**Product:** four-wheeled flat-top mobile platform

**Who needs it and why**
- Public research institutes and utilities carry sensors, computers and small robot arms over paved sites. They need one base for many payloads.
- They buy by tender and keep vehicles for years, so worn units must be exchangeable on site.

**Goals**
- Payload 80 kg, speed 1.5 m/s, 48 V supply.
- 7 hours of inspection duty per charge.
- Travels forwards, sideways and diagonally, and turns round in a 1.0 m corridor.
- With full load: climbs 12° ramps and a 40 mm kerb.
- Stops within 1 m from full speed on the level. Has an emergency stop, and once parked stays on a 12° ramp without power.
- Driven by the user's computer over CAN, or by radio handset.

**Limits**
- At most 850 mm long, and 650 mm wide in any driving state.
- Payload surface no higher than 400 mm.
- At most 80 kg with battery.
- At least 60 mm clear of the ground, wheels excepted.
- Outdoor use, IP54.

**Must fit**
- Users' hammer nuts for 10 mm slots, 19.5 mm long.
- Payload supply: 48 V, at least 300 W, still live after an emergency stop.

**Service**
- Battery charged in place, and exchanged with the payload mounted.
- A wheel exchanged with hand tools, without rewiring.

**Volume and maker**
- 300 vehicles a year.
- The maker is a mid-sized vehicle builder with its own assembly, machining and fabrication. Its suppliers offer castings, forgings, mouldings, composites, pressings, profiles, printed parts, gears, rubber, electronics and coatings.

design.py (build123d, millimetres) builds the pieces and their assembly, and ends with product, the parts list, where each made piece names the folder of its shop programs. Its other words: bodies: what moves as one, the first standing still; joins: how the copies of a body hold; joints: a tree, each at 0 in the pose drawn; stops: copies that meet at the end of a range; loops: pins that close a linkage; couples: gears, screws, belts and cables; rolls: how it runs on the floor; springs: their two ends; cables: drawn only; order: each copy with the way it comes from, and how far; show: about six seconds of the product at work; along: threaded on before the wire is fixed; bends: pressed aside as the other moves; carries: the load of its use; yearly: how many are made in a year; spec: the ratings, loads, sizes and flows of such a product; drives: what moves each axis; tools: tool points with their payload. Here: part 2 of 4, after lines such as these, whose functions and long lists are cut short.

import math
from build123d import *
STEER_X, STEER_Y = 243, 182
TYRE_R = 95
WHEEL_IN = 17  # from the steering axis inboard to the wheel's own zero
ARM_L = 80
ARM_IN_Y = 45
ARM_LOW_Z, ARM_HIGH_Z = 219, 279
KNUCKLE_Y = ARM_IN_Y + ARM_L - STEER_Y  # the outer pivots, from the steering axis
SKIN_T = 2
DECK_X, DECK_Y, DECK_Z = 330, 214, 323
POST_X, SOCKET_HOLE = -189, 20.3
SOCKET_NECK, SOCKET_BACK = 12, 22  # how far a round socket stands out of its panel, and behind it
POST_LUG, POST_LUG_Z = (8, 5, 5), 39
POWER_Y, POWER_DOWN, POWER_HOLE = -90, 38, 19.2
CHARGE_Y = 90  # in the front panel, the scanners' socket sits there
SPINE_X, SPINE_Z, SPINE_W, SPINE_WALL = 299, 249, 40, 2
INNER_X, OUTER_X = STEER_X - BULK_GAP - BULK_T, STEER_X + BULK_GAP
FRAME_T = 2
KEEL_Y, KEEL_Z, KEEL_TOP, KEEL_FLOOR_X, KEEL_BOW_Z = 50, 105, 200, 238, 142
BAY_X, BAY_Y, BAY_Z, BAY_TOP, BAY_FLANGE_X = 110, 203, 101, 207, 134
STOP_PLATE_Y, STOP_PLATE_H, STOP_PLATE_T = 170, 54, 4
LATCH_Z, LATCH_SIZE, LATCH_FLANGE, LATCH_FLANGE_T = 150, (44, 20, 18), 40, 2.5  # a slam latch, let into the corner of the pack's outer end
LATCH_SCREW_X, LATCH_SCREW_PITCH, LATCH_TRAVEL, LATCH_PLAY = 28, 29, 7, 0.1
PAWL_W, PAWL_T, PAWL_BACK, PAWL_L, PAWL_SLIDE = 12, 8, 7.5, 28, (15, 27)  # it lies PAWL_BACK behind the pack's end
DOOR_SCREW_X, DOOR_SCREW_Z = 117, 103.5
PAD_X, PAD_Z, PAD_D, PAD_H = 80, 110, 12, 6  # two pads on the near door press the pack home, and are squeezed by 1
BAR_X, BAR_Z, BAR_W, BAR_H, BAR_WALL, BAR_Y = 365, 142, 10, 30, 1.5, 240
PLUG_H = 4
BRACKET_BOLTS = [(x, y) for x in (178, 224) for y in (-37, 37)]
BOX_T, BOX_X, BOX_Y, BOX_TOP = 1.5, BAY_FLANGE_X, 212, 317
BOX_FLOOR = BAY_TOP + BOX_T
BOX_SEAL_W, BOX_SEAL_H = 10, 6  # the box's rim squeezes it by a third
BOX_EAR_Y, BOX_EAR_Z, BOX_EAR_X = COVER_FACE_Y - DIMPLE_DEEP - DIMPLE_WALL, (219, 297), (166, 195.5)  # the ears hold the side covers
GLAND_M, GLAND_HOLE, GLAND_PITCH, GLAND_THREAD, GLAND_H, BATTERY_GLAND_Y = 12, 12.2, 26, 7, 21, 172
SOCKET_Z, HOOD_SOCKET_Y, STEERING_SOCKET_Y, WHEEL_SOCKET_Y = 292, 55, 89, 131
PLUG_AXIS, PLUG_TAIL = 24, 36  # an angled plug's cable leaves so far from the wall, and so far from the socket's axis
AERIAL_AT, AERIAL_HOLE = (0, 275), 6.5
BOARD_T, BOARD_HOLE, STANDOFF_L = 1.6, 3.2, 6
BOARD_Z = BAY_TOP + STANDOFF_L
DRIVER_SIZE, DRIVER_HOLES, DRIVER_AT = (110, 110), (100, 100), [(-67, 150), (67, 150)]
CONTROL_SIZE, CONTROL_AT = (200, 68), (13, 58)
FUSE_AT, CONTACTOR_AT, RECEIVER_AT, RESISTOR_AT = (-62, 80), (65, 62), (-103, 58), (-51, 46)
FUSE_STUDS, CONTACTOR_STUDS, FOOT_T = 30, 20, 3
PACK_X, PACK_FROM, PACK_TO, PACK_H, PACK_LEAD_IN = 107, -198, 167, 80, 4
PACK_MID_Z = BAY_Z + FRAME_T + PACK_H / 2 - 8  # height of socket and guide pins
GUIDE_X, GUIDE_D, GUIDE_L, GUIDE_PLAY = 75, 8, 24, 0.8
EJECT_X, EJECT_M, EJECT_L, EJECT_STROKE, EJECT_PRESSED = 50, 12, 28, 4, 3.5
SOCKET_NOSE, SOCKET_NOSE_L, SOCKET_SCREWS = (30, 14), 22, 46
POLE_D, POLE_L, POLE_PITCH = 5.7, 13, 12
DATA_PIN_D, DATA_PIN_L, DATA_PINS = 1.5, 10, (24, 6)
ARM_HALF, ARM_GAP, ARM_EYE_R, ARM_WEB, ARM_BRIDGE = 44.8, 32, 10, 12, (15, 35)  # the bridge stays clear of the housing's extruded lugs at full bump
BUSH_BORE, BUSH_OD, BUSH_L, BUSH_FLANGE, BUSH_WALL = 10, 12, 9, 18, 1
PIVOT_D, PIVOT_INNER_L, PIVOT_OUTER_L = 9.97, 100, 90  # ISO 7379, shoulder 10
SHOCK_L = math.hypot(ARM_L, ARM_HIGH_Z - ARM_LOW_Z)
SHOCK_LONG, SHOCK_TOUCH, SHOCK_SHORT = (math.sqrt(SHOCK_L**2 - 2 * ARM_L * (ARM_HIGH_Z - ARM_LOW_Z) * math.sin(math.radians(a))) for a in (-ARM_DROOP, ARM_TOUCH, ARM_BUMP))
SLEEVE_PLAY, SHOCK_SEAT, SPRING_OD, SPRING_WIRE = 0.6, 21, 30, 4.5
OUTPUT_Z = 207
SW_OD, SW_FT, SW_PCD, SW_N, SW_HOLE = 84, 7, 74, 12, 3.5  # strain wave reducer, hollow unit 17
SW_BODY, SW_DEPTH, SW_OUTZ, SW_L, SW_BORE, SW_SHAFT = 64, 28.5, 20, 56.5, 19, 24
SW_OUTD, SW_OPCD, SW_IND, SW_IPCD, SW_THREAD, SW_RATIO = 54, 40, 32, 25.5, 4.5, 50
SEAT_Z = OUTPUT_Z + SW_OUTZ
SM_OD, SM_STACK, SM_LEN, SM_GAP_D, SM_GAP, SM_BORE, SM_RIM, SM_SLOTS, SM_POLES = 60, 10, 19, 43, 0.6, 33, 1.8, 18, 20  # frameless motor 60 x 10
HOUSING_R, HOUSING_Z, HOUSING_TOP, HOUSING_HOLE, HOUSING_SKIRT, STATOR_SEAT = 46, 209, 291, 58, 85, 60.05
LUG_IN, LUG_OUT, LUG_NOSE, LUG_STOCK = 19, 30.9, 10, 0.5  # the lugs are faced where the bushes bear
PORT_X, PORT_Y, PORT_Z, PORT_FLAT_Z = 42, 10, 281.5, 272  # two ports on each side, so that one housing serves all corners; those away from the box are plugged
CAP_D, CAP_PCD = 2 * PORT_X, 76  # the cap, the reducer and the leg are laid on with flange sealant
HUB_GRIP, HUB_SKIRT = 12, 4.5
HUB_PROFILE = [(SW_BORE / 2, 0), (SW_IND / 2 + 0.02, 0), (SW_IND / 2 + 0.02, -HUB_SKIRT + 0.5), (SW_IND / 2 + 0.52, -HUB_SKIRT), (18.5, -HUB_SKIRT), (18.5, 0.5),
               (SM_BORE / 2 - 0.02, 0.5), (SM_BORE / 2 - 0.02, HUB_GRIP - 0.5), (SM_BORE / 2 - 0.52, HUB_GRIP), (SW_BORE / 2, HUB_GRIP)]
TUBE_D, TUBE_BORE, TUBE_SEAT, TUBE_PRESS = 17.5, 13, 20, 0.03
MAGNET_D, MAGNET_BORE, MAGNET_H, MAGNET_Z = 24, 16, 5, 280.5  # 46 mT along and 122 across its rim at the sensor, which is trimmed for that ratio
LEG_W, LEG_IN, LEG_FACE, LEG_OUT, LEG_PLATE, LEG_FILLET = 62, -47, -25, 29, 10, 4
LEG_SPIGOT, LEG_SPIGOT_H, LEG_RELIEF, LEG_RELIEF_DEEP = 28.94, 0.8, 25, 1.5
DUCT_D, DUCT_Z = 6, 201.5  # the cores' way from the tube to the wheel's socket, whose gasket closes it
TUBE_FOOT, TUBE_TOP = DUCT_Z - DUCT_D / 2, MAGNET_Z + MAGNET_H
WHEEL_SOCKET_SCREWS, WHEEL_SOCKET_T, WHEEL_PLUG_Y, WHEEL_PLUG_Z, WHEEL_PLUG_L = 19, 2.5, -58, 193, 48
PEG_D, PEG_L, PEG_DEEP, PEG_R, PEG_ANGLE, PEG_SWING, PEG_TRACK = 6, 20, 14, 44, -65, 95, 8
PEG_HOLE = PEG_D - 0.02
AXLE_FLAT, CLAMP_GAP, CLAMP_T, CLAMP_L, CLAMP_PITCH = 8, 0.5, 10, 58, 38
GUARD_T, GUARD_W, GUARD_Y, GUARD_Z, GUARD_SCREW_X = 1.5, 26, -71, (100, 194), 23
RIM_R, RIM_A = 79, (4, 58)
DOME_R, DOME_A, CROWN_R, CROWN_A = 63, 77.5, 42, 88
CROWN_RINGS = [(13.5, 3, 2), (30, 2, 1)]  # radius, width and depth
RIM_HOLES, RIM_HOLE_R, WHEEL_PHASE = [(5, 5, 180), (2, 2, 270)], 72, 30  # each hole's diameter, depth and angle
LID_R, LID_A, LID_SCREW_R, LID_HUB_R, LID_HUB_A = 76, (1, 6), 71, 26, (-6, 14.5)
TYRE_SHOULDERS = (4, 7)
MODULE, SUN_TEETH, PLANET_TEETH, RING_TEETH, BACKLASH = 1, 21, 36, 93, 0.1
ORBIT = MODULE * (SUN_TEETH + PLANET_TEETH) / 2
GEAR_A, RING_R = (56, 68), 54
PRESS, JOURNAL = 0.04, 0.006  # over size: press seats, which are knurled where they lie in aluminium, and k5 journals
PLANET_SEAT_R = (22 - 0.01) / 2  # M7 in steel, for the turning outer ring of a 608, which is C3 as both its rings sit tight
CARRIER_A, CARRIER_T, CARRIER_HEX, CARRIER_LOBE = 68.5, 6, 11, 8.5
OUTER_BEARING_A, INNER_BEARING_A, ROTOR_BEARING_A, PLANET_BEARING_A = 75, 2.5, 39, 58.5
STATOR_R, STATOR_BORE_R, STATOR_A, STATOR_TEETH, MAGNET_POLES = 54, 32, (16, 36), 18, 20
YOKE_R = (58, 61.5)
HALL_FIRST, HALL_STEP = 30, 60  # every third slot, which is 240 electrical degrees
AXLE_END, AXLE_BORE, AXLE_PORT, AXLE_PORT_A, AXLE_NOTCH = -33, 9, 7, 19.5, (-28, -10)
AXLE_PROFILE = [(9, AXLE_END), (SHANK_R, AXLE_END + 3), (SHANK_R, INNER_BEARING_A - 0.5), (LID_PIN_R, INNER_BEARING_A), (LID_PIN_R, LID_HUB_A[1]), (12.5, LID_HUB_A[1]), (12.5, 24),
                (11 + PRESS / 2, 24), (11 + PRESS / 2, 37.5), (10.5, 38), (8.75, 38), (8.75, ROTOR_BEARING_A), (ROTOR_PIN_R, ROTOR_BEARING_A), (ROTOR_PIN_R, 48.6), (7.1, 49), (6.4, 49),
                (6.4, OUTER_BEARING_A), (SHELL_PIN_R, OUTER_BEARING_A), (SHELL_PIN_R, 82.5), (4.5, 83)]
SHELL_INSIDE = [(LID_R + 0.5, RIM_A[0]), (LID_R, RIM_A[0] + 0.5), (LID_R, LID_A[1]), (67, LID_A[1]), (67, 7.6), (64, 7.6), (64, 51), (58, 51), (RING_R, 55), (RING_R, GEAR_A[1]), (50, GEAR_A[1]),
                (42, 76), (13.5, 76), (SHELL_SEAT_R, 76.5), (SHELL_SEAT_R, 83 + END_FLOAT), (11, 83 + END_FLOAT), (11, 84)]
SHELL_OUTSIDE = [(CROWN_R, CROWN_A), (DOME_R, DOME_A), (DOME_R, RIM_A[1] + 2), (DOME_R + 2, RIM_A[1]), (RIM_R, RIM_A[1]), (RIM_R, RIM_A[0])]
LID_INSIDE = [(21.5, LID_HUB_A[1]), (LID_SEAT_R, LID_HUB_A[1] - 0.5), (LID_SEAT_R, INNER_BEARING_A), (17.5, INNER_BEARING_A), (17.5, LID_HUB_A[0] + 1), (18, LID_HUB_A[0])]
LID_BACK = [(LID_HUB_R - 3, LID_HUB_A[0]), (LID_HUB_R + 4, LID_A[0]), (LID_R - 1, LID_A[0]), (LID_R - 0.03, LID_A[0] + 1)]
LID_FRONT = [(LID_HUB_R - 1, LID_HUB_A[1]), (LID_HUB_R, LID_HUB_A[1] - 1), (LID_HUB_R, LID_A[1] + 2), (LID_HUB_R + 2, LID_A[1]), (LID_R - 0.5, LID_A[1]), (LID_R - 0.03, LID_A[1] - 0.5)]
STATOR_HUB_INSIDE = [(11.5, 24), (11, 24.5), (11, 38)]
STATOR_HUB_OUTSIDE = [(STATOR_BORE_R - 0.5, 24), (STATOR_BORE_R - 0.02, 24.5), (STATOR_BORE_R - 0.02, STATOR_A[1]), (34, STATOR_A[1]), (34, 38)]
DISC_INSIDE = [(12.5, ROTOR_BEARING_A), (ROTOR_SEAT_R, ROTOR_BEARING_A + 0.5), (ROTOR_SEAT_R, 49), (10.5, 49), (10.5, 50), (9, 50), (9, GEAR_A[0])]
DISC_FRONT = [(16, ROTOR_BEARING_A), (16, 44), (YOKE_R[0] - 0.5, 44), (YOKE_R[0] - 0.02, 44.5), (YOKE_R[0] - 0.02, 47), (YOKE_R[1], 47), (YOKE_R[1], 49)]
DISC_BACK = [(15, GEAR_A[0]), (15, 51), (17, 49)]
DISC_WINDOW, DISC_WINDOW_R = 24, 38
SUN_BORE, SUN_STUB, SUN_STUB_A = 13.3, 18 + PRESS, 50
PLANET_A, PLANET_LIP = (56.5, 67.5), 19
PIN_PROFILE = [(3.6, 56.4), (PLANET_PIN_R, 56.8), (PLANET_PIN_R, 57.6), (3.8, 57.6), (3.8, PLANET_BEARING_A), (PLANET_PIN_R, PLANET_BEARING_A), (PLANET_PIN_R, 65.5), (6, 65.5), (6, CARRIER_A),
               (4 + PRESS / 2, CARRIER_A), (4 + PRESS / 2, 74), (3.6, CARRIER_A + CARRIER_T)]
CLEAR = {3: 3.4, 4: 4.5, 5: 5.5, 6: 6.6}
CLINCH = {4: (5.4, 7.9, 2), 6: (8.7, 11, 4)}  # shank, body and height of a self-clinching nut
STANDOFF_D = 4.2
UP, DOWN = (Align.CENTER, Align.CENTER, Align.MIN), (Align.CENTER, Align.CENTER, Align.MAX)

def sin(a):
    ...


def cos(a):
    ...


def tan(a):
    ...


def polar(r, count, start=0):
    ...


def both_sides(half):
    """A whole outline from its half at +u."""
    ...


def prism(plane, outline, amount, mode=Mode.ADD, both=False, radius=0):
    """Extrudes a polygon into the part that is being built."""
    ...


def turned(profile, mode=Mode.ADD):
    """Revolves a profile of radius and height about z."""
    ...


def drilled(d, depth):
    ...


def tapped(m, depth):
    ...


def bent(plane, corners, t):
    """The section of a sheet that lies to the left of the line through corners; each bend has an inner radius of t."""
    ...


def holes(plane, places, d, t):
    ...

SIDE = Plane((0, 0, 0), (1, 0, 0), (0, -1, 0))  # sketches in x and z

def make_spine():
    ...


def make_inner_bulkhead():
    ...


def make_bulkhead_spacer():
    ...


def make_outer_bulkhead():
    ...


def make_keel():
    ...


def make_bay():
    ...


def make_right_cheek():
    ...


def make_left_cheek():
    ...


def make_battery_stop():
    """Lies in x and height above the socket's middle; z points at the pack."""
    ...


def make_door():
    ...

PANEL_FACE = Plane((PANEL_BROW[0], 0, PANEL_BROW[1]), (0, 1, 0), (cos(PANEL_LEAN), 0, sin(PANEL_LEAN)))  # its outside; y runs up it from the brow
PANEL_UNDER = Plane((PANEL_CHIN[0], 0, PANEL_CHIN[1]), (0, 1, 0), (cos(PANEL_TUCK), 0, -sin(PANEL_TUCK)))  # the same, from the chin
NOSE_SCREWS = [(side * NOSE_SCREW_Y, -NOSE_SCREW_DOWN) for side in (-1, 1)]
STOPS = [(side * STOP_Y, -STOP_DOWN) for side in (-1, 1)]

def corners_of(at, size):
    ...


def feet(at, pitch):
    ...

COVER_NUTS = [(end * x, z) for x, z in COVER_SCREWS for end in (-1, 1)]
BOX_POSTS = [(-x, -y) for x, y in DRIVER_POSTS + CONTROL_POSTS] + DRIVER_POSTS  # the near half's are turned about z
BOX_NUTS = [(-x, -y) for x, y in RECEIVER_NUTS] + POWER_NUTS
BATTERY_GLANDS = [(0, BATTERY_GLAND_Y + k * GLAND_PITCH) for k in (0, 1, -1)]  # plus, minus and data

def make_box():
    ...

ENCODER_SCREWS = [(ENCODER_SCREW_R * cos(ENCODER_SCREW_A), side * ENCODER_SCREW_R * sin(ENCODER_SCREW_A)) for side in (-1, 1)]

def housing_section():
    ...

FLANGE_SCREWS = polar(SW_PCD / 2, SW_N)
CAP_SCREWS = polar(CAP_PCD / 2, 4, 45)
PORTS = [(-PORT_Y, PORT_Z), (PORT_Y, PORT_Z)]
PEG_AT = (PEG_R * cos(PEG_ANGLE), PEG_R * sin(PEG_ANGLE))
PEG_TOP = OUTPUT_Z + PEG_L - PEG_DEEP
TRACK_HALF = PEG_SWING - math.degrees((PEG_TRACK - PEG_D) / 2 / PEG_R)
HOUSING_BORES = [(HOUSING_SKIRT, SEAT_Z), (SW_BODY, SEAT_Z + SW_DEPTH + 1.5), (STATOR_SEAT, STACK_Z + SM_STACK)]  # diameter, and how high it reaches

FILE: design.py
def make_steering_housing():
    under = Plane.XY.offset(HOUSING_Z)
    with BuildPart() as housing:
        extrude(under * housing_section(), HOUSING_TOP - HOUSING_Z)
        with Locations(under):
            for d, top in HOUSING_BORES:
                Cylinder(d / 2, top - HOUSING_Z, align=UP, mode=Mode.SUBTRACT)
        with Locations((0, 0, SEAT_Z)):
            Cone(SW_BODY / 2 + 0.5, SW_BODY / 2, 0.5, align=UP, mode=Mode.SUBTRACT)
        with BuildSketch(under):  # track of the steering stop
            SlotArc(CenterArc((0, 0), PEG_R, PEG_ANGLE - TRACK_HALF, 2 * TRACK_HALF), PEG_TRACK)
        extrude(amount=PEG_TOP + 0.5 - HOUSING_Z, mode=Mode.SUBTRACT)
        with Locations(*[Location((x, y, SEAT_Z), (180, 0, 0)) for x, y in FLANGE_SCREWS]):
            tapped(3, 7)
        with Locations(*[(x, y, HOUSING_TOP) for x, y in CAP_SCREWS]):
            tapped(4, 10)
        with PolarLocations(PORT_X, 2):
            with Locations((0, 0, PORT_FLAT_Z)):
                Box(HOUSING_R - PORT_X, HOUSING_R, HOUSING_TOP - PORT_FLAT_Z, align=(Align.MIN, Align.CENTER, Align.MIN), mode=Mode.SUBTRACT)
        holes(Plane.YZ.offset(-PORT_X), PORTS, GLAND_M, 2 * PORT_X)  # M12 x 1.5
        with Locations(*[(side * (LUG_OUT + LUG_STOCK), KNUCKLE_Y, HOUSING_Z) for side in (-1, 1)]):
            Box(2 * LUG_STOCK, 2 * LUG_NOSE, HOUSING_TOP - HOUSING_Z, align=UP, mode=Mode.SUBTRACT)
        holes(Plane.YZ.offset(-LUG_OUT), [(KNUCKLE_Y, ARM_LOW_Z), (KNUCKLE_Y, ARM_HIGH_Z)], BUSH_BORE, 2 * LUG_OUT)
    return housing.part


def make_steering_cap():
    with BuildPart() as cap:
        Cylinder(CAP_D / 2, SKIN_T, align=UP)
        holes(Plane.XY, CAP_SCREWS, CLEAR[4], SKIN_T)
        holes(Plane.XY, ENCODER_SCREWS, STANDOFF_D, SKIN_T)
    return cap.part


HUB_SCREWS = polar(SW_IPCD / 2, 3)


def make_rotor_hub():
    with BuildPart() as hub:
        turned(HUB_PROFILE)
        holes(Plane.XY, HUB_SCREWS, CLEAR[3], HUB_GRIP)
    return hub.part


TUBE_PROFILE = [(MAGNET_BORE / 2 - 0.33, TUBE_TOP), (MAGNET_BORE / 2 - 0.03, TUBE_TOP - 0.3), (MAGNET_BORE / 2 - 0.03, MAGNET_Z), (TUBE_D / 2, MAGNET_Z), (TUBE_D / 2, OUTPUT_Z - LEG_RELIEF_DEEP),
                ((TUBE_SEAT + TUBE_PRESS) / 2, OUTPUT_Z - LEG_RELIEF_DEEP), ((TUBE_SEAT + TUBE_PRESS) / 2, TUBE_FOOT)]


def make_cable_tube():
    """Pressed to the floor of its seat in the leg, it lines the whole of the reducer's turning shaft."""
    with BuildPart() as tube:
        turned([*TUBE_PROFILE, (TUBE_BORE / 2, TUBE_FOOT), (TUBE_BORE / 2, TUBE_TOP)])
        with BuildSketch(SIDE):  # the cores' way out, under the shaft's end
            with Locations((0, TUBE_FOOT)):
                SlotOverall(2 * DUCT_D, DUCT_D, rotation=90)
        extrude(amount=TUBE_D, mode=Mode.SUBTRACT)
    return tube.part


LEG_FOOT_Z = TYRE_R - AXLE_FLAT + CLAMP_GAP
LEG_MID = (LEG_IN + LEG_FACE) / 2
OUTPUT_SCREWS = polar(SW_OPCD / 2, SW_N, -90)[1:]  # all but the one in the duct
CLAMP_SCREWS = [(-CLAMP_PITCH / 2, LEG_MID), (CLAMP_PITCH / 2, LEG_MID)]
GUARD_SCREWS = [(side * GUARD_SCREW_X, sum(GUARD_Z) / 2) for side in (-1, 1)]
DUCT_SCREWS = feet((0, DUCT_Z), WHEEL_SOCKET_SCREWS)


def leg_section(top):
    with BuildSketch(Plane.YZ) as section:
        Polygon((LEG_IN, LEG_FOOT_Z), (LEG_FACE, LEG_FOOT_Z), (LEG_FACE, OUTPUT_Z - LEG_PLATE), (LEG_OUT, OUTPUT_Z - LEG_PLATE), (LEG_OUT, top), (LEG_IN, top), align=None)
        fillet(section.vertices().sort_by_distance((LEG_FACE, OUTPUT_Z - LEG_PLATE, 0))[0], LEG_FILLET)
    return section.sketch


def make_leg():
    with BuildPart() as leg:
        extrude(leg_section(OUTPUT_Z), LEG_W / 2, both=True)
        with Locations((0, 0, OUTPUT_Z)):
            Cylinder(LEG_SPIGOT / 2, LEG_SPIGOT_H, align=UP)  # centres in the reducer's output
            Hole(LEG_RELIEF / 2, LEG_RELIEF_DEEP)
            drilled(TUBE_SEAT, OUTPUT_Z - TUBE_FOOT)
        with Locations((0, 0, OUTPUT_Z - LEG_RELIEF_DEEP)):
            Cone(TUBE_SEAT / 2, TUBE_SEAT / 2 + 0.5, 0.5, align=DOWN, mode=Mode.SUBTRACT)
        holes(SIDE, [(0, DUCT_Z)], DUCT_D, -LEG_IN)
        with Locations(*[Location((x, LEG_IN, z), (90, 0, 0)) for x, z in DUCT_SCREWS]):
            tapped(3, 7)
        holes(Plane.XY.offset(OUTPUT_Z - LEG_PLATE), OUTPUT_SCREWS, CLEAR[3], LEG_PLATE)
        with Locations((*PEG_AT, OUTPUT_Z)):
            drilled(PEG_HOLE, PEG_DEEP + 1.5)
        holes(SIDE.offset(-LEG_FACE), [(0, TYRE_R)], 20, LEG_FACE - LEG_IN)
        with Locations(*[Location((x, y, LEG_FOOT_Z), (180, 0, 0)) for x, y in CLAMP_SCREWS]):
            tapped(6, 16)
        with Locations(*[Location((x, LEG_IN, z), (90, 0, 0)) for x, z in GUARD_SCREWS]):
            tapped(4, 10)
    return leg.part


def make_axle_clamp():
    with BuildPart() as clamp:
        with BuildSketch():
            RectangleRounded(CLAMP_L, AXLE_NOTCH[1] - AXLE_NOTCH[0] - 0.3, 3)
            with GridLocations(CLAMP_PITCH, 0, 2, 1):
                Circle(CLEAR[6] / 2, mode=Mode.SUBTRACT)
        extrude(amount=CLAMP_T)
    return clamp.part


def make_cable_guard():
    half, face = GUARD_W / 2, LEG_IN - GUARD_T
    with BuildPart() as guard:
        extrude(bent(Plane.XY.offset(GUARD_Z[0]), [(-LEG_W / 2, face), (-half, face), (-half, GUARD_Y), (half, GUARD_Y), (half, face), (LEG_W / 2, face)], GUARD_T), GUARD_Z[1] - GUARD_Z[0])
        holes(SIDE.offset(-LEG_IN), GUARD_SCREWS, CLEAR[4], GUARD_T)
    return guard.part


# ---------------------------------------------------------------- hub motor


def gear_teeth(teeth, outer, inner, thicker):
    """Involute teeth of 20 degrees between two radii, the first on +x: for each its flanks, of four points."""
    pitch = MODULE * teeth / 2
    base = pitch * cos(20)

    def half(r):
        roll = math.acos(min(base / r, 1))
        return math.degrees((math.pi * MODULE / 2 + thicker) / (2 * pitch) + tan(20) - math.radians(20) - math.tan(roll) + roll)

    def flank(middle, way):
        return [(r * cos(middle + way * half(r)), r * sin(middle + way * half(r))) for r in (inner, max(inner, base), (max(inner, base) + outer) / 2, outer)]

    return [(flank(360 * k / teeth, -1), flank(360 * k / teeth, 1)[::-1]) for k in range(teeth)]


def gear(plane, teeth):
    edges = []
    for (up, down), (following, _) in zip(teeth, teeth[1:] + teeth):
        root = list(dict.fromkeys([*down[-2:], *following[:2]]))
        edges += [Edge.make_three_point_arc(*up[1:]), Edge.make_line(up[-1], down[0]), Edge.make_three_point_arc(*down[:-1]), *map(Edge.make_line, root, root[1:])]
    return plane * Face(Wire(edges))


def outer_teeth(teeth):
    return gear_teeth(teeth, MODULE * (teeth / 2 + 1), MODULE * (teeth / 2 - 1.25), -BACKLASH)


RING_GAPS = gear_teeth(RING_TEETH, MODULE * (RING_TEETH / 2 + 1.25), MODULE * (RING_TEETH / 2 - 0.9), BACKLASH)
PLANETS = polar(ORBIT, 3)
LID_SCREWS = polar(LID_SCREW_R, 6, WHEEL_PHASE)
RIM_HOLES_AT = [(*polar(RIM_HOLE_R, 1, WHEEL_PHASE + angle)[0], RIM_A[1]) for d, deep, angle in RIM_HOLES]


def make_sun():
    with BuildPart() as sun:
        extrude(gear(Plane.XY.offset(GEAR_A[0]), outer_teeth(SUN_TEETH)), GEAR_A[1] - GEAR_A[0])
        turned([(0, SUN_STUB_A), (SUN_STUB / 2 - 0.4, SUN_STUB_A), (SUN_STUB / 2, SUN_STUB_A + 0.8), (SUN_STUB / 2, GEAR_A[0]), (0, GEAR_A[0])])
        Hole(SUN_BORE / 2, 2 * GEAR_A[1])
    return sun.part


def make_planet():
    with BuildPart() as planet:
        extrude(gear(Plane.XY.offset(PLANET_A[0]), outer_teeth(PLANET_TEETH)), PLANET_A[1] - PLANET_A[0])
        turned([(0, PLANET_A[0]), (PLANET_LIP / 2, PLANET_A[0]), (PLANET_LIP / 2, PLANET_BEARING_A), (PLANET_SEAT_R, PLANET_BEARING_A), (PLANET_SEAT_R, PLANET_A[1] - 0.5),
                (PLANET_SEAT_R + 0.5, PLANET_A[1]), (0, PLANET_A[1])], Mode.SUBTRACT)
    return planet.part


def make_ring_gear():
    r = RING_R + PRESS
    with BuildPart() as ring:
        turned([(0, GEAR_A[0]), (r, GEAR_A[0]), (r, GEAR_A[1] - 1), (r - 0.5, GEAR_A[1]), (0, GEAR_A[1])])
        extrude(gear(Plane.XY.offset(GEAR_A[0]), RING_GAPS), GEAR_A[1] - GEAR_A[0], mode=Mode.SUBTRACT)
    return ring.part


def make_planet_pin():
    with BuildPart() as pin:
        turned([(0, PIN_PROFILE[0][1]), *PIN_PROFILE, (0, PIN_PROFILE[-1][1])])
    return pin.part


def make_carrier():
    with BuildPart() as carrier:
        with BuildSketch() as outline:
            Polygon(*polar(ORBIT + 2 * CARRIER_LOBE, 3), align=None)
            fillet(outline.vertices(), CARRIER_LOBE)
            with Locations(*PLANETS):
                Circle(4, mode=Mode.SUBTRACT)
            RegularPolygon(CARRIER_HEX / 2, 6, major_radius=False, mode=Mode.SUBTRACT)
        extrude(amount=CARRIER_T)
    return carrier.part


def make_axle():
    with BuildPart() as axle:
        turned([(0, AXLE_END), *AXLE_PROFILE, (0, AXLE_PROFILE[-1][1])])
        with BuildSketch(Plane.XY.offset(CARRIER_A)):  # hexagon for the carrier
            Circle(CARRIER_HEX)
            RegularPolygon((CARRIER_HEX + PRESS / 2) / 2, 6, major_radius=False, mode=Mode.SUBTRACT)
        extrude(amount=OUTER_BEARING_A - CARRIER_A, mode=Mode.SUBTRACT)
        with Locations(Location((0, 0, AXLE_END), (180, 0, 0))):
            drilled(AXLE_BORE, AXLE_PORT_A + AXLE_PORT / 2 - AXLE_END)
        with Locations(Location((0, 0, AXLE_PORT_A), (90, 0, 0))):
            drilled(AXLE_PORT, RIM_R)
        with Locations((0, AXLE_FLAT, AXLE_NOTCH[0])):  # flat for the clamp
            Box(RIM_R, AXLE_FLAT, AXLE_NOTCH[1] - AXLE_NOTCH[0], align=(Align.CENTER, Align.MIN, Align.MIN), mode=Mode.SUBTRACT)
    return axle.part


def make_stator_hub():
    with BuildPart() as hub:
        turned(STATOR_HUB_OUTSIDE + STATOR_HUB_INSIDE[::-1])
    return hub.part


def make_rotor_disc():
    with BuildPart() as disc:
        turned(DISC_FRONT + DISC_BACK[::-1] + DISC_INSIDE[::-1])
        holes(Plane.XY, polar(DISC_WINDOW_R, 6), DISC_WINDOW, GEAR_A[0])
    return disc.part


def make_wheel_shell():
    with BuildPart() as shell:
        turned([*SHELL_INSIDE, (0, SHELL_INSIDE[-1][1]), (0, CROWN_A), *SHELL_OUTSIDE])
        for r, wide, deep in CROWN_RINGS:
            with BuildSketch(Plane.XY.offset(CROWN_A)):
                Circle(r + wide / 2)
                Circle(r - wide / 2, mode=Mode.SUBTRACT)
            extrude(amount=-deep, mode=Mode.SUBTRACT)
        for place, (d, deep, angle) in zip(RIM_HOLES_AT, RIM_HOLES):
            with Locations(place):
                drilled(d, deep)
        with Locations(*[Location((x, y, LID_A[1]), (180, 0, 0)) for x, y in LID_SCREWS]):
            tapped(5, 13)
    return shell.part


def make_wheel_cover():
    with BuildPart() as cover:
        turned(LID_INSIDE + LID_BACK + LID_FRONT[::-1])
        holes(Plane.XY, LID_SCREWS, CLEAR[5], LID_A[1])
    return cover.part


def make_tyre():
    with BuildPart() as tyre:
        with BuildSketch(Plane.XZ) as section:
            with Locations((RIM_R, RIM_A[0])):
                Rectangle(TYRE_R - RIM_R, RIM_A[1] - RIM_A[0], align=(Align.MIN, Align.MIN))
            for a, radius in zip(RIM_A, TYRE_SHOULDERS):
                fillet(section.vertices().sort_by_distance((TYRE_R, a, 0))[0], radius)
        revolve(axis=Axis.Z)
    return tyre.part




def make_hub_stack():
    with BuildPart() as stack:
        with BuildSketch(Plane.XY.offset(STATOR_A[0])):
            Circle(STATOR_R)
            Circle(STATOR_BORE_R, mode=Mode.SUBTRACT)
            with PolarLocations(0, STATOR_TEETH, 180 / STATOR_TEETH):  # slots, and their mouths
                Polygon(*[(v, u) for u, v in both_sides([(3.1, 38), (5.4, 51), (1.3, 52), (1.3, 55)])], align=None, mode=Mode.SUBTRACT)
        extrude(amount=STATOR_A[1] - STATOR_A[0])
    return stack.part


def make_hub_windings():
    length = STATOR_A[1] - STATOR_A[0]
    with BuildPart() as coil:
        with BuildSketch(Plane.YZ.offset(38.6)):
            RectangleRounded(12.8, length + 12, 5)
            Rectangle(7.2, length, mode=Mode.SUBTRACT)
        extrude(amount=11.8)
    with BuildPart() as windings:
        with Locations((0, 0, sum(STATOR_A) / 2)):
            with PolarLocations(0, STATOR_TEETH):
                add(coil.part)
        turned([(39, 8.8), (43, 8.8), (43, 10.5), (39, 10.5)])  # the ring that links the coils
    return windings.part


def make_hub_sensors():
    with BuildPart() as sensors:
        with BuildSketch(Plane.XZ.rotated((0, 0, HALL_FIRST - 10))):
            Polygon((40, 7.6), (STATOR_R, 7.6), (STATOR_R, 8.8), (40, 8.8), align=None)
        revolve(axis=Axis.Z, revolution_arc=2 * HALL_STEP + 20)
        with Locations((0, 0, 8.8)):
            with PolarLocations(STATOR_R - 1, 3, HALL_FIRST, 3 * HALL_STEP):  # three Hall sensors in the slot mouths
                Box(1.4, 2.4, 11, align=UP)
    return sensors.part


def make_hub_magnets():
    with BuildPart() as ring:
        turned([(YOKE_R[0], STATOR_A[0] - 1), (YOKE_R[1], STATOR_A[0] - 1), (YOKE_R[1], 47), (YOKE_R[0], 47)])
        with BuildSketch(Plane.XY.offset(STATOR_A[0])):
            Circle(YOKE_R[0] + 1)
            Circle(STATOR_R + 0.6, mode=Mode.SUBTRACT)
            with PolarLocations(YOKE_R[0] - 2, MAGNET_POLES):
                Rectangle(4, 2, mode=Mode.SUBTRACT)
        extrude(amount=STATOR_A[1] - STATOR_A[0])
    return ring.part


def make_reducer_housing():
    with BuildPart() as case:
        with Locations((0, 0, -SW_DEPTH)):
            Cylinder(SW_BODY / 2, SW_DEPTH + SW_OUTZ - 1, align=UP)
        chamfer(case.edges().filter_by(GeomType.CIRCLE), 0.8)
        Cylinder(SW_OD / 2, SW_FT, align=UP)
        holes(Plane.XY, FLANGE_SCREWS, SW_HOLE, SW_FT)
        with Locations((0, 0, 2)):  # the output turns in here, on its rollers
            Cylinder(SW_OUTD / 2 + 0.45, SW_OUTZ, align=UP, mode=Mode.SUBTRACT)
        Hole(SW_SHAFT / 2 + 0.45)
    return case.part


def make_reducer_output():
    with BuildPart() as disc:
        with Locations((0, 0, 2.3)):
            Cylinder(SW_OUTD / 2, SW_OUTZ - 2.3, align=UP)
        chamfer(disc.edges().filter_by(GeomType.CIRCLE), 0.5)
        holes(Plane.XY.offset(SW_OUTZ - SW_THREAD), polar(SW_OPCD / 2, SW_N), 3, SW_THREAD)
        with Locations((0, 0, SW_OUTZ)):
            drilled(SW_SHAFT + 5, 1)  # seat of the shaft's seal
        Hole(SW_SHAFT / 2 + 0.45)
    return disc.part


def make_reducer_input():
    low = SW_OUTZ + 1 - SW_L
    with BuildPart() as shaft:
        with Locations((0, 0, low)):
            Cylinder(SW_SHAFT / 2, SW_L, align=UP)
            Cylinder(SW_IND / 2, -SW_DEPTH - 0.4 - low, align=UP)
        holes(Plane.XY.offset(low), polar(SW_IPCD / 2, 6), 3, SW_THREAD)
        Hole(SW_BORE / 2)
        chamfer(shaft.faces().sort_by(Axis.Z)[-1].edges(), 0.5)
    return shaft.part


SM_END = (SM_LEN - SM_STACK) / 2
SM_COILS = (SM_GAP_D / 2 + 1.3, SM_OD / 2 - SM_RIM)


def make_steering_stack():
    with BuildPart() as stack:
        with BuildSketch():
            Circle(SM_OD / 2)
            Circle(SM_GAP_D / 2, mode=Mode.SUBTRACT)
            with PolarLocations(SM_GAP_D / 2, SM_SLOTS):
                Rectangle(2.4, 1.2, mode=Mode.SUBTRACT)  # slot mouths between the teeth
        extrude(amount=SM_STACK)
    return stack.part


def make_steering_windings():
    inner, outer = SM_COILS
    with BuildPart() as windings:
        for z, way in ((0, -1), (SM_STACK, 1)):
            turned([(inner, z), (outer, z), (outer, z + way * 0.7 * SM_END), (outer - 1.3, z + way * SM_END), (inner + 1.3, z + way * SM_END), (inner, z + way * 0.7 * SM_END)])
    return windings.part


def make_steering_rotor():
    outer = SM_GAP_D / 2 - SM_GAP
    with BuildPart() as rotor:
        with BuildSketch(Plane.XY.offset(-2)):
            Circle(outer)
            Circle(SM_BORE / 2, mode=Mode.SUBTRACT)
            with PolarLocations(outer, SM_POLES):
                Rectangle(4.8, 0.5, mode=Mode.SUBTRACT)  # between the magnets
        extrude(amount=SM_STACK + 4)
    return rotor.part


def make_steering_leads():
    top, mid = SM_STACK + SM_END, sum(SM_COILS) / 2
    with BuildPart() as leads:
        turned([(SM_GAP_D / 2 + 0.4, top), (mid + 2, top), (mid + 2, top + 1.2), (SM_GAP_D / 2 + 0.4, top + 1.2)])
        with Locations((0, 0, top)):
            with PolarLocations(mid, 3, 170, 30):  # three phases
                Cylinder(0.8, 3, align=UP)
        with Locations((0, 0, SM_STACK + 0.2)):
            with PolarLocations(SM_GAP_D / 2 + 0.65, 3, -12, 36):  # three Hall sensors
                Box(1, 2.8, SM_END + 0.6, align=UP)
    return leads.part


def make_ring(bore, outside, wide):
    with BuildPart() as ring:
        Cylinder(outside / 2, wide, align=UP)
        Hole(bore / 2)
    return ring.part


def make_bearing(bore, outside, wide):
    """Inner and outer ring."""
    race = bore + 0.32 * (outside - bore)
    return make_ring(bore, race, wide), make_ring(race + 0.6, outside, wide)


def make_shaft_seal():
    with BuildPart() as seal:
        turned([(17, 0), (17.5, 0.7), (17.5, 6.3), (17, 7), (15.5, 7), (15.4, 2), (12.1, 2), (12.5, 5.6), (11.6, 6.6), (9.7, 5), (11.4, 2), (11.5, 0)])
    return seal.part


def make_o_ring():
    with BuildPart() as ring:
        with BuildSketch(Plane.XZ):
            with Locations((66, 0)):
                Circle(1)
        revolve(axis=Axis.Z)
    return ring.part


def make_circlip():
    with BuildPart() as clip:
        with BuildSketch():
            with Locations((0, 0.3)):
                Circle(5)
            with Locations((-2.1, -4.5), (2.1, -4.5)):
                Rectangle(2.4, 4)
                Circle(0.6, mode=Mode.SUBTRACT)
            Circle(3.8, mode=Mode.SUBTRACT)
            Rectangle(1.8, 10, align=(Align.CENTER, Align.MAX), mode=Mode.SUBTRACT)
        extrude(amount=0.8)
    return clip.part

def make_bush():
    with BuildPart() as bush:
        turned([(BUSH_BORE / 2, BUSH_WALL - BUSH_L), (BUSH_OD / 2 - 0.2, BUSH_WALL - BUSH_L), (BUSH_OD / 2, BUSH_WALL - BUSH_L + 0.6), (BUSH_OD / 2, 0), (BUSH_FLANGE / 2, 0),
                (BUSH_FLANGE / 2, BUSH_WALL), (BUSH_BORE / 2 + 0.5, BUSH_WALL), (BUSH_BORE / 2, BUSH_WALL - 0.5)])
    return bush.part


def shock_eye(sleeve):
    """An eye about x with its sleeve, and the spring's seat above it."""
    Cylinder(9.5, 16, rotation=(0, 90, 0))
    Cylinder(7, sleeve, rotation=(0, 90, 0))
    turned([(0, 0), (6, 0), (6, SHOCK_SEAT - 7), (SPRING_OD / 2, SHOCK_SEAT - 3), (SPRING_OD / 2, SHOCK_SEAT), (0, SHOCK_SEAT)])
    Cylinder(BUSH_BORE / 2, sleeve, rotation=(0, 90, 0), mode=Mode.SUBTRACT)


SHOCK_BODY_L, SHOCK_PISTON, SHOCK_PISTON_T = 63, 48, 6  # from the upper eye to the body's end, and from the lower eye to the piston


def make_shock_body():
    gland, floor = SHOCK_LONG - SHOCK_PISTON, SHOCK_SHORT - SHOCK_PISTON - SHOCK_PISTON_T
    with BuildPart() as body:
        shock_eye(2 * ARM_GAP - SLEEVE_PLAY)
        turned([(0, SHOCK_SEAT), (9.5, SHOCK_SEAT), (9.5, SHOCK_BODY_L), (4.03, SHOCK_BODY_L), (4.03, gland), (7.5, gland), (7.5, floor), (0, floor)])
    return body.part


def make_shock_rod():
    with BuildPart() as rod:
        shock_eye(2 * LUG_IN - SLEEVE_PLAY)
        turned([(0, SHOCK_SEAT), (4, SHOCK_SEAT), (4, SHOCK_PISTON), (7.47, SHOCK_PISTON), (7.47, SHOCK_PISTON + SHOCK_PISTON_T), (0, SHOCK_PISTON + SHOCK_PISTON_T)])
    return rod.part


LATCH = Location(SIDE.offset(-PACK_FROM)) * Pos(-PACK_X, LATCH_Z)  # z points out of the pack's end
LATCH_SCREWS = [(LATCH_SCREW_X, side * LATCH_SCREW_PITCH / 2) for side in (-1, 1)]


def make_pack():
    with BuildPart() as pack:
        with BuildSketch(SIDE.offset(-PACK_TO)):
            with Locations((0, BAY_Z + FRAME_T + PACK_H / 2)):
                RectangleRounded(2 * PACK_X, PACK_H, 5)
        extrude(amount=PACK_TO - PACK_FROM)
        chamfer(pack.faces().sort_by(Axis.Y)[-1].edges(), PACK_LEAD_IN)
        with BuildSketch(SIDE.offset(-PACK_FROM)):  # grip
            with Locations((0, PACK_MID_Z + 15)):
                SlotOverall(100, 26)
        extrude(amount=-22, mode=Mode.SUBTRACT)
        with Locations((0, PACK_FROM + 13, PACK_MID_Z + 15)):  # the fingers hook behind its upper lip
            Box(74, 18, 27, align=UP, mode=Mode.SUBTRACT)
        with BuildSketch(SIDE.offset(-PACK_TO)):
            with Locations((0, PACK_MID_Z)):
                RectangleRounded(SOCKET_NOSE[0] + 1.5 * GUIDE_PLAY, SOCKET_NOSE[1] + 1.5 * GUIDE_PLAY, 2)
                with GridLocations(2 * GUIDE_X, 0, 2, 1):
                    Circle((GUIDE_D + GUIDE_PLAY) / 2)
        extrude(amount=GUIDE_L - 4, mode=Mode.SUBTRACT)
        holes(SIDE.offset(-PACK_TO), feet((0, PACK_MID_Z), POLE_PITCH), POLE_D, GUIDE_L + 6)  # its two contacts
        holes(SIDE.offset(-PACK_TO), corners_of((0, PACK_MID_Z), DATA_PINS), DATA_PIN_D, GUIDE_L + 6)  # and four for its data
        with Locations(LATCH):
            Box(LATCH_SIZE[0] + 0.3, LATCH_SIZE[1] + 0.6, LATCH_SIZE[2] + 0.3, align=(Align.MIN, Align.CENTER, Align.MAX), mode=Mode.SUBTRACT)
            with Locations(*LATCH_SCREWS):
                drilled(4, 8)
    return pack.part


def make_pack_socket():
    with BuildPart() as socket:
        with BuildSketch(Plane.XY.offset(-12)):
            RectangleRounded(*SOCKET_NOSE, 2)
        extrude(amount=12 + SOCKET_NOSE_L)
        with BuildSketch():
            SlotOverall(SOCKET_SCREWS + 12, 20)
        extrude(amount=-FOOT_T)
        holes(Plane.XY.offset(-FOOT_T), feet((0, 0), SOCKET_SCREWS), CLEAR[4], FOOT_T)
    return socket.part


def make_box_unit(size, pitch, studs=0):
    """A unit on a foot with two screw holes, and two studs on its top if it switches power."""
    with BuildPart() as unit:
        with BuildSketch():
            SlotOverall(pitch + 12, 14)
        extrude(amount=FOOT_T)
        with BuildSketch():
            RectangleRounded(*size[:2], 4)
        extrude(amount=size[2])
        holes(Plane.XY, feet((0, 0), pitch), CLEAR[4], FOOT_T)
        if studs:
            with Locations(*[(x, y, size[2]) for x, y in feet((0, 0), studs)]):
                Cylinder(5, 4, align=UP)
                Cylinder(3, 8, align=UP)
    return unit.part


FUSE_SIZE, CONTACTOR_SIZE, RECEIVER_SIZE, RESISTOR_SIZE = (62, 24, 16), (46, 40, 42), (36, 26, 13), (90, 40, 22)


def make_latch_body():
    (start, end), along = PAWL_SLIDE, (Align.MIN, Align.CENTER, Align.MAX)
    with BuildPart() as body:
        Box(*LATCH_SIZE, align=along)
        with BuildSketch():
            RectangleRounded(LATCH_SIZE[0], LATCH_FLANGE, 3, align=along[:2])
        extrude(amount=LATCH_FLANGE_T)
        holes(Plane.XY, LATCH_SCREWS, CLEAR[4], LATCH_FLANGE_T)
        with Locations((0, 0, LATCH_PLAY - PAWL_BACK)):  # for the pawl and its spring
            Box(LATCH_SIZE[0] - 2, PAWL_W + 2 * LATCH_PLAY, PAWL_T + 2 * LATCH_PLAY, align=along, mode=Mode.SUBTRACT)
        with Locations((start, 0, LATCH_FLANGE_T)):  # for its slide
            Box(end - start + LATCH_TRAVEL, PAWL_W + 2 * LATCH_PLAY, LATCH_FLANGE_T + PAWL_BACK, align=along, mode=Mode.SUBTRACT)
    return body.part


def make_latch_pin():
    """A pawl with a finger slide; its bevel rides in over the bay's edge."""
    (start, end), front, rear = PAWL_SLIDE, -PAWL_BACK, -PAWL_BACK - PAWL_T
    with BuildPart() as pawl:
        prism(SIDE, [(-LATCH_TRAVEL, front), (-LATCH_TRAVEL, front - 1), (-1, rear), (PAWL_L, rear), (PAWL_L, front), (end, front), (end, 10), (end - 4, 10), (end - 5, LATCH_FLANGE_T),
                     (start, LATCH_FLANGE_T), (start, front)], PAWL_W / 2, both=True)
    return pawl.part


def make_door_pad():
    with BuildPart() as pad:
        Cone(PAD_D / 2 - 0.95, PAD_D / 2, PAD_H, align=DOWN)
    return pad.part


def make_ejector_body():
    r = EJECT_M / 2
    with BuildPart() as body:
        turned([(3.05, 0), (r - 1.2, 0), (r, -1.2), (r, 1.2 - EJECT_L), (r - 1.2, -EJECT_L), (0, -EJECT_L), (0, -21.4), (3.95, -21.4), (3.95, -1.8), (3.05, -1.8)])
        with Locations((0, 0, -EJECT_L)):
            Box(EJECT_M, 2, 2.5, align=UP, mode=Mode.SUBTRACT)
    return body.part


def make_ejector_pin():
    with BuildPart() as pin:
        turned([(0, EJECT_STROKE), (3, EJECT_STROKE), (3, -1.8), (3.85, -1.8), (3.85, -4.2), (0, -4.2)])
        fillet(pin.edges().group_by(Axis.Z)[-1], 2.5)
    return pin.part


def make_stop_button():
    with BuildPart() as body:
        Cylinder(10, 5, align=UP)
        fillet(body.edges().group_by(Axis.Z)[-1], 1.2)
        Cylinder(8, 9.5, align=DOWN)
        with Locations((0, 0, 5)):
            drilled(13.4, 5)
    return body.part


def make_stop_head():
    with BuildPart() as head:
        with Locations((0, 0, 27)):
            Cylinder(15, 14, align=DOWN)
            fillet(head.edges().group_by(Axis.Z)[-1], 7)
            fillet(head.edges().group_by(Axis.Z)[0], 1.5)
            Cylinder(6.65, 22.8, align=DOWN)
    return head.part


def make_stop_nut():
    with BuildPart() as nut:
        with BuildSketch(Plane.XY.offset(-SKIN_T)):
            Circle(10)
            with PolarLocations(10, 12):
                Circle(1, mode=Mode.SUBTRACT)
            Circle(8, mode=Mode.SUBTRACT)
        extrude(amount=-4)
    return nut.part


def make_stop_contacts():
    """Potted, with its lead out of the side."""
    with BuildPart() as contacts:
        with BuildSketch(Plane.XY.offset(-9.5)):
            RectangleRounded(22, 22, 3)
        extrude(amount=-20)
    return contacts.part


def make_power_switch():
    with BuildPart() as body:
        turned([(0, -3), (7.35, -3), (7.35, 2), (10.2, 2), (11, 1.2), (11, 0), (9.5, 0), (9.5, -16), (8.5, -16), (8.5, -37), (7.5, -38), (0, -38)])
    return body.part


def make_power_button():
    with BuildPart() as button:
        turned([(0, -0.5), (7.3, -0.5), (7.3, 2), (7, 2.3), (0, 2.3)])
    return button.part


def make_power_nut():
    with BuildPart() as nut:
        hexagon(-SKIN_T - 3, 22, 3)
        Hole(9.54)
    return nut.part


def make_round_socket():
    with BuildPart() as socket:
        turned([(0, -SOCKET_BACK), (7, -SOCKET_BACK), (7, -14), (10, -14), (10, 0), (14.5, 0), (14.5, 2), (11, 2), (11, SOCKET_NECK), (0, SOCKET_NECK)])
    return socket.part


def make_socket_cap():
    with BuildPart() as cap:
        turned([(11, 2), (13.5, 2), (13.5, SOCKET_NECK + 2), (12, SOCKET_NECK + 3.5), (0, SOCKET_NECK + 3.5), (0, SOCKET_NECK + 1), (11, SOCKET_NECK + 1)])
    return cap.part


def make_angled_plug():
    """Its cable leaves along x."""
    with BuildPart() as plug:
        turned([(11, 2), (13.5, 2), (13.5, SOCKET_NECK + 2), (10, SOCKET_NECK + 3), (10, PLUG_AXIS + 7), (7, PLUG_AXIS + 10), (0, PLUG_AXIS + 10), (0, SOCKET_NECK), (11, SOCKET_NECK)])
        with Locations(Plane.YZ * Pos(0, PLUG_AXIS)):
            Cone(8.5, 7, PLUG_TAIL, align=UP)
    return plug.part


def make_wheel_socket():
    """An angled socket, on a flange with a gasket."""
    with BuildPart() as socket:
        with BuildSketch(SIDE.offset(-LEG_IN)):
            with Locations((0, DUCT_Z)):
                RectangleRounded(WHEEL_SOCKET_SCREWS + 8, 11, 2)
        extrude(amount=WHEEL_SOCKET_T)
        prism(Plane.YZ, [(LEG_IN - 1, OUTPUT_Z - 1), (WHEEL_PLUG_Y - 2, OUTPUT_Z - 1), (WHEEL_PLUG_Y - 8, DUCT_Z - 2), (WHEEL_PLUG_Y - 8, WHEEL_PLUG_Z), (LEG_IN - 1, WHEEL_PLUG_Z)], 6, both=True)
        with Locations((0, WHEEL_PLUG_Y, WHEEL_PLUG_Z)):
            Cylinder(7.5, 10, align=DOWN)
        holes(SIDE.offset(-LEG_IN), DUCT_SCREWS, CLEAR[3], WHEEL_SOCKET_T)
    return socket.part


def make_wheel_plug():
    """It passes through the axle's seat in the leg."""
    with BuildPart() as plug:
        turned([(7.5, -1), (9, -1), (9, -14), (8, -15), (8, 10 - WHEEL_PLUG_L), (5, -WHEEL_PLUG_L), (0, -WHEEL_PLUG_L), (0, -10), (7.5, -10)])
    return plug.part


def make_deck_plug():
    with BuildPart() as plug:
        turned([(11, 2), (15, 2), (15, 12), (11.8, 16), (11.8, 38), (10.8, 39), (9, 39), (9, 49), (8, 50), (6, 50), (6, 42), (0, 42), (0, SOCKET_NECK), (11, SOCKET_NECK)])
        with Locations((0, -6.5, POST_LUG_Z)):  # lug of its cable clamp
            Box(*POST_LUG, align=(Align.CENTER, Align.MAX, Align.MIN))
    return plug.part


def make_tube_plug():
    with BuildPart() as plug:
        with BuildSketch():
            RectangleRounded(BAR_W + 1, BAR_H + 1, 2.5)
        extrude(amount=PLUG_H)
        fillet(plug.edges().group_by(Axis.Z)[-1], 2)
        with BuildSketch():
            RectangleRounded(BAR_W - 2 * BAR_WALL, BAR_H - 2 * BAR_WALL, 0.5)
        extrude(amount=-12)
    return plug.part


def make_cover_cap():
    """A dished cap, whose stem is pressed into the screw's socket."""
    with BuildPart() as cap:
        with BuildSketch(Plane.XZ):
            with BuildLine():
                Polyline((0, 2.8), (0, 2.2), (6.7, 2.2), (8, 3.5), (7.6, 3.7))
                TangentArc((0, 2.8), (7.6, 3.7), tangent=(1, 0))
            make_face()
        revolve(axis=Axis.Z)
        hexagon(0.9, 2.5, 1.3)
    return cap.part


def make_port_plug():
    with BuildPart() as plug:
        turned([(0, -GLAND_THREAD), (5.3, -GLAND_THREAD), (GLAND_M / 2, 0.7 - GLAND_THREAD), (GLAND_M / 2, 0), (7.5, 0), (7.5, 2), (6.5, 3), (0, 3)])
        hexagon(-2, 5, 5, Mode.SUBTRACT)
    return plug.part


def make_gland():
    with BuildPart() as gland:
        turned([(0, -GLAND_THREAD), (5.3, -GLAND_THREAD), (GLAND_M / 2, 0.7 - GLAND_THREAD), (GLAND_M / 2, 0), (7.5, 0), (7.5, 1), (6.2, 1), (6.2, 6), (7.2, 6), (7.2, 17), (6.5, 19.5), (4.7, GLAND_H), (0, GLAND_H)])
        hexagon(1, 15, 4)
        hexagon(6, 15, 7.5)
        Hole(3.5)
    return gland.part


def make_aerial():
    with BuildPart() as aerial:
        turned([(0, -8), (3.175, -8), (3.175, 0), (5.5, 0), (5.5, 4), (4.5, 5), (4, 17), (3, 18), (0, 18)])
    return aerial.part


def make_box_seal():
    length = 2 * BOX_X + BOX_T
    with BuildPart() as seal:
        with BuildSketch():
            Rectangle(length + BOX_SEAL_W, 2 * DECK_Y)
            Rectangle(length - BOX_SEAL_W, 2 * (DECK_Y - BOX_SEAL_W), mode=Mode.SUBTRACT)
        extrude(amount=-BOX_SEAL_H)
    return seal.part


# ---------------------------------------------------------------- fasteners


def hexagon(z, across, high, mode=Mode.ADD):
    prism(Plane.XY.offset(z), polar(across / 2 / cos(30), 6), high, mode)


def make_cap_screw(m, length):
    head, key = {3: (5.5, 2.5), 4: (7, 3), 5: (8.5, 4), 6: (10, 5)}[m]
    with BuildPart() as screw:
        turned([(0, -length), (0.38 * m, -length), (m / 2, 0.12 * m - length), (m / 2, 0), (head / 2, 0), (head / 2, 0.9 * m), (head / 2 - 0.1 * m, m), (0, m)])
        hexagon(0.45 * m, key, m, Mode.SUBTRACT)
    return screw.part


def make_button_screw(m, length, head=None):
    head, high, key = head or {3: (5.7, 1.65, 2), 4: (7.6, 2.2, 2.5), 6: (10.5, 3.3, 4)}[m]
    with BuildPart() as screw:
        turned([(0, -length), (0.38 * m, -length), (m / 2, 0.12 * m - length), (m / 2, 0), (head / 2, 0), (head / 2, 0.2 * high), (0.4 * head, 0.62 * high), (0.25 * head, high), (0, high)])
        hexagon(0.35 * high, key, high, Mode.SUBTRACT)
    return screw.part


def make_pivot_screw(length):
    with BuildPart() as screw:
        turned([(0, -13), (3.25, -13), (4, -12.25), (4, -2.8), (3.1, -2.8), (3.1, 0), (PIVOT_D / 2 - 0.3, 0), (PIVOT_D / 2, 0.3), (PIVOT_D / 2, length), (8, length), (8, length + 6.4), (7.4, length + 7), (0, length + 7)])
        hexagon(length + 2.8, 5, 5, Mode.SUBTRACT)
    return screw.part


def make_nut(m, across, high, collar=0):
    with BuildPart() as nut:
        hexagon(0, across, high)
        if collar:
            Cylinder(0.45 * across, high + collar, align=UP)
        Hole(m / 2)
    return nut.part


def make_clinch_nut(m):
    shank, body, high = CLINCH[m]
    with BuildPart() as nut:
        turned([(m / 2, -0.9), (shank / 2, -0.9), (shank / 2, 0), (body / 2, 0), (body / 2, high), (m / 2, high)])
    return nut.part


def make_dowel(d, length):
    with BuildPart() as dowel:
        Cylinder(d / 2, length, align=UP)
        chamfer(dowel.edges().filter_by(GeomType.CIRCLE), 0.1 * d)
    return dowel.part


# ---------------------------------------------------------------- places

FLIP, HALF_TURN = Rot(180, 0, 0), Rot(0, 0, 180)
ENDS = SIDES = [HALF_TURN, Location()]  # front and rear; near and far
SIGNS = [(-1, -1), (-1, 1), (1, -1), (1, 1)]
NAMES = ["front left", "front right", "rear left", "rear right"]
CORNERS = [Pos(sx * STEER_X, sy * STEER_Y, 0) * SIDES[sy > 0] for sx, sy in SIGNS]  # under each steering axis, y outboard
WHEELS = [c * Pos(0, -WHEEL_IN, TYRE_R) * Rot(-90, 0, 0) for c in CORNERS]
REDUCERS = [c * Pos(0, 0, SEAT_Z) * FLIP for c in CORNERS]
MOTORS = [Pos(sx * STEER_X, sy * STEER_Y, 0) * ENDS[sx > 0] for sx, sy in SIGNS]  # with their leads toward the box, at -x
MOTOR_GLANDS, PORT_PLUGS = ([m * Pos(way * PORT_X, *p) * Rot(0, 90 * way, 90) for m in MOTORS for p in PORTS] for way in (-1, 1))
CAPS = [m * Pos(0, 0, HOUSING_TOP) for m in MOTORS]
LOW_ARMS = [c * Pos(0, KNUCKLE_Y - ARM_L, ARM_LOW_Z) for c in CORNERS]
HIGH_ARMS = [c * Pos(0, KNUCKLE_Y, ARM_HIGH_Z) * HALF_TURN for c in CORNERS]
SHOCK_TILT = 180 + math.degrees(math.atan2(ARM_L, ARM_HIGH_Z - ARM_LOW_Z))
SHOCKS = [c * Pos(0, KNUCKLE_Y - ARM_L, ARM_HIGH_Z) * Rot(SHOCK_TILT, 0, 0) for c in CORNERS]  # at the upper eye, z toward the lower one
RODS = [s * Pos(0, 0, SHOCK_L) * FLIP for s in SHOCKS]
ARM_LEVELS = (ARM_LOW_Z, ARM_HIGH_Z)
BUSHES = [c * Pos(way * x, y, z) * Rot(0, way * turn, 0) for c in CORNERS for z in ARM_LEVELS for x, y, turn in ((ARM_HALF, KNUCKLE_Y - ARM_L, 90), (ARM_GAP, KNUCKLE_Y, -90)) for way in (-1, 1)]
INNER_PINS = [Pos(sx * (STEER_X - PIVOT_INNER_L / 2), sy * ARM_IN_Y, z) * Rot(0, 90 * sx, 0) for sx, sy in SIGNS for z in ARM_LEVELS]
OUTER_PINS = [Pos(sx * (STEER_X - PIVOT_OUTER_L / 2), sy * (ARM_IN_Y + ARM_L), z) * Rot(0, 90 * sx, 0) for sx, sy in SIGNS for z in ARM_LEVELS]
ORBITS = [w * Pos(x, y, 0) for w in WHEELS for x, y in PLANETS]
DRIVERS = [SIDES[sy > 0] * Pos(*DRIVER_AT[sx * sy > 0], BOARD_Z) for sx, sy in SIGNS]
CONTROL = SIDES[0] * Pos(*CONTROL_AT, BOARD_Z)
BATTERY_STOP = Pos(0, STOP_PLATE_Y + STOP_PLATE_T, PACK_MID_Z) * Rot(90, 0, 0)
EJECTOR_AT = BATTERY_STOP * Pos(EJECT_X, 0, STOP_PLATE_Y + STOP_PLATE_T - PACK_TO - EJECT_STROKE + EJECT_PRESSED)
STOP_BUTTONS = [end * Location(PANEL_FACE) * Pos(*p) for end in ENDS for p in STOPS]
POWER_SWITCH = Location(PANEL_FACE) * Pos(POWER_Y, -POWER_DOWN)
CHARGE = Location(PANEL_FACE) * Pos(CHARGE_Y, -POWER_DOWN)
SCANNER = ENDS[0] * CHARGE
POST = Pos(POST_X, 0, DECK_Z)
FUSE, CONTACTOR, RESISTOR = (Pos(*p, BOX_FLOOR) for p in (FUSE_AT, CONTACTOR_AT, RESISTOR_AT))
RECEIVER = SIDES[0] * Pos(*RECEIVER_AT, BOX_FLOOR) * Rot(0, 0, 90)
AERIAL = Location(SIDE.offset(BOX_Y)) * Pos(*AERIAL_AT)
BOARD_FIXINGS, UNIT_FIXINGS = ([Pos(*p, BAY_TOP) for p in places] for places in (BOX_POSTS, BOX_NUTS))
GLANDS = [*[Pos(*p, BAY_TOP) * Rot(180, 0, 90) for p in BATTERY_GLANDS[:2]], Pos(*BATTERY_GLANDS[2], BOX_FLOOR) * Rot(0, 0, 90)]  # the one over the pack points into the box
SOCKETS = [  # each corner's wheel and steering, then the leads of deck socket and front panel, and the rear panel's harness; x is the way that the plug's cable leaves
    *[Location(Plane((sx * (BOX_X + BOX_T), sy * y, SOCKET_Z), (0, 0, -1), (sx, 0, 0))) for sx, sy in SIGNS for y in (WHEEL_SOCKET_Y, STEERING_SOCKET_Y)],
    *[Location(Plane((sx * (BOX_X + BOX_T), -HOOD_SOCKET_Y, SOCKET_Z), (0, 1, 0), (sx, 0, 0))) for sx in (-1, 1)],
]
COVER_FIXINGS = [side * Pos(x, BOX_EAR_Y, z) * Rot(-90, 0, 0) for side in SIDES for x, z in COVER_NUTS]
DOOR_FIXINGS = [Pos(sx * DOOR_SCREW_X, sy * BAY_Y, DOOR_SCREW_Z) * Rot(-90 * sy, 0, 0) for sx, sy in SIGNS]
NOSE_FIXINGS = [end * Location(PANEL_UNDER) * Pos(*p) for end in ENDS for p in NOSE_SCREWS]
BUMPER_FIXINGS = [end * Pos(*p, KEEL_Z) * FLIP for end in ENDS for p in BRACKET_BOLTS]


def at(z):
    return Pos(0, 0, z)


def behind(place, t):
    """Where a clinch nut sits, on the far side of a sheet t thick."""
    return place * at(-t) * FLIP


if __name__ == "__main__":
    bearing_6004, bearing_6000, bearing_6802, bearing_608 = make_bearing(20, 42, 12), make_bearing(10, 26, 8), make_bearing(15, 24, 5), make_bearing(8, 22, 7)
    button_m3, button_m4, button_m4_long, clinch_m4 = make_button_screw(3, 6), make_button_screw(4, 8), make_button_screw(4, 10), make_clinch_nut(4)
    standoff, gland, round_socket, socket_nut = make_ring(3, STANDOFF_D, STANDOFF_L), make_gland(), make_round_socket(), make_nut(20, 25, 4)

    def copies(piece, places, then=Location()):
        return [place * then * piece for place in places]

    def pattern(piece, places, points, z, turn=Location()):
        return [place * Pos(*p, z) * turn * piece for place in places for p in points]

    assembly = Compound(children=[
        at(SPINE_Z) * make_spine(),  # Spine-1
        *copies(make_inner_bulkhead(), ENDS, Pos(INNER_X, 0, 0)),  # Inner bulkhead
        *copies(make_outer_bulkhead(), ENDS, Pos(OUTER_X, 0, 0)),  # Outer bulkhead
        *copies(make_bulkhead_spacer(), ENDS, Pos(STEER_X, 0, SPINE_Z + SPINE_W / 2)),  # Bulkhead spacer
        *copies(make_keel(), ENDS),  # Keel
        Location() * make_bay(),  # Battery bay-1
        *copies(make_right_cheek(), SIDES),  # Right cheek
        *copies(make_left_cheek(), SIDES),  # Left cheek
        BATTERY_STOP * make_battery_stop(),  # Battery stop-1
        *copies(clinch_m4, [behind(p, FRAME_T) for p in DOOR_FIXINGS]),  # Door nut
        *copies(make_clinch_nut(6), [behind(p, FRAME_T) for p in BUMPER_FIXINGS]),  # Bumper nut
        *pattern(make_dowel(GUIDE_D, GUIDE_L), [BATTERY_STOP], feet((0, 0), 2 * GUIDE_X), 0),  # Guide pin
        BATTERY_STOP * Pos(EJECT_X, 0, 0) * FLIP * make_nut(EJECT_M, 18, 10.8),  # Ejector nut-1
        EJECTOR_AT * make_ejector_body(),  # Ejector body-1
        EJECTOR_AT * at(-EJECT_PRESSED) * make_ejector_pin(),  # Ejector pin-1
        BATTERY_STOP * make_pack_socket(),  # Battery socket-1
        *pattern(make_dowel(POLE_D, POLE_L), [BATTERY_STOP], feet((0, 0), POLE_PITCH), SOCKET_NOSE_L),  # Battery contact
        *pattern(make_dowel(DATA_PIN_D, DATA_PIN_L), [BATTERY_STOP], corners_of((0, 0), DATA_PINS), SOCKET_NOSE_L),  # Battery data pin
        *pattern(button_m4, [BATTERY_STOP], feet((0, 0), SOCKET_SCREWS), -FOOT_T, FLIP),  # Socket screw
        Location() * make_pack(),  # Battery-1
        LATCH * make_latch_body(),  # Latch body-1
        LATCH * make_latch_pin(),  # Latch pin-1
        *pattern(button_m4, [LATCH], LATCH_SCREWS, LATCH_FLANGE_T),  # Latch screw
        *copies(make_door(), SIDES),  # Battery door
        *pattern(make_door_pad(), [Location(SIDE)], feet((0, PAD_Z), 2 * PAD_X), BAY_Y),  # Door pad
        *copies(button_m4, DOOR_FIXINGS, at(FRAME_T)),  # Door screw
        Location() * make_box(),  # Electronics box-1
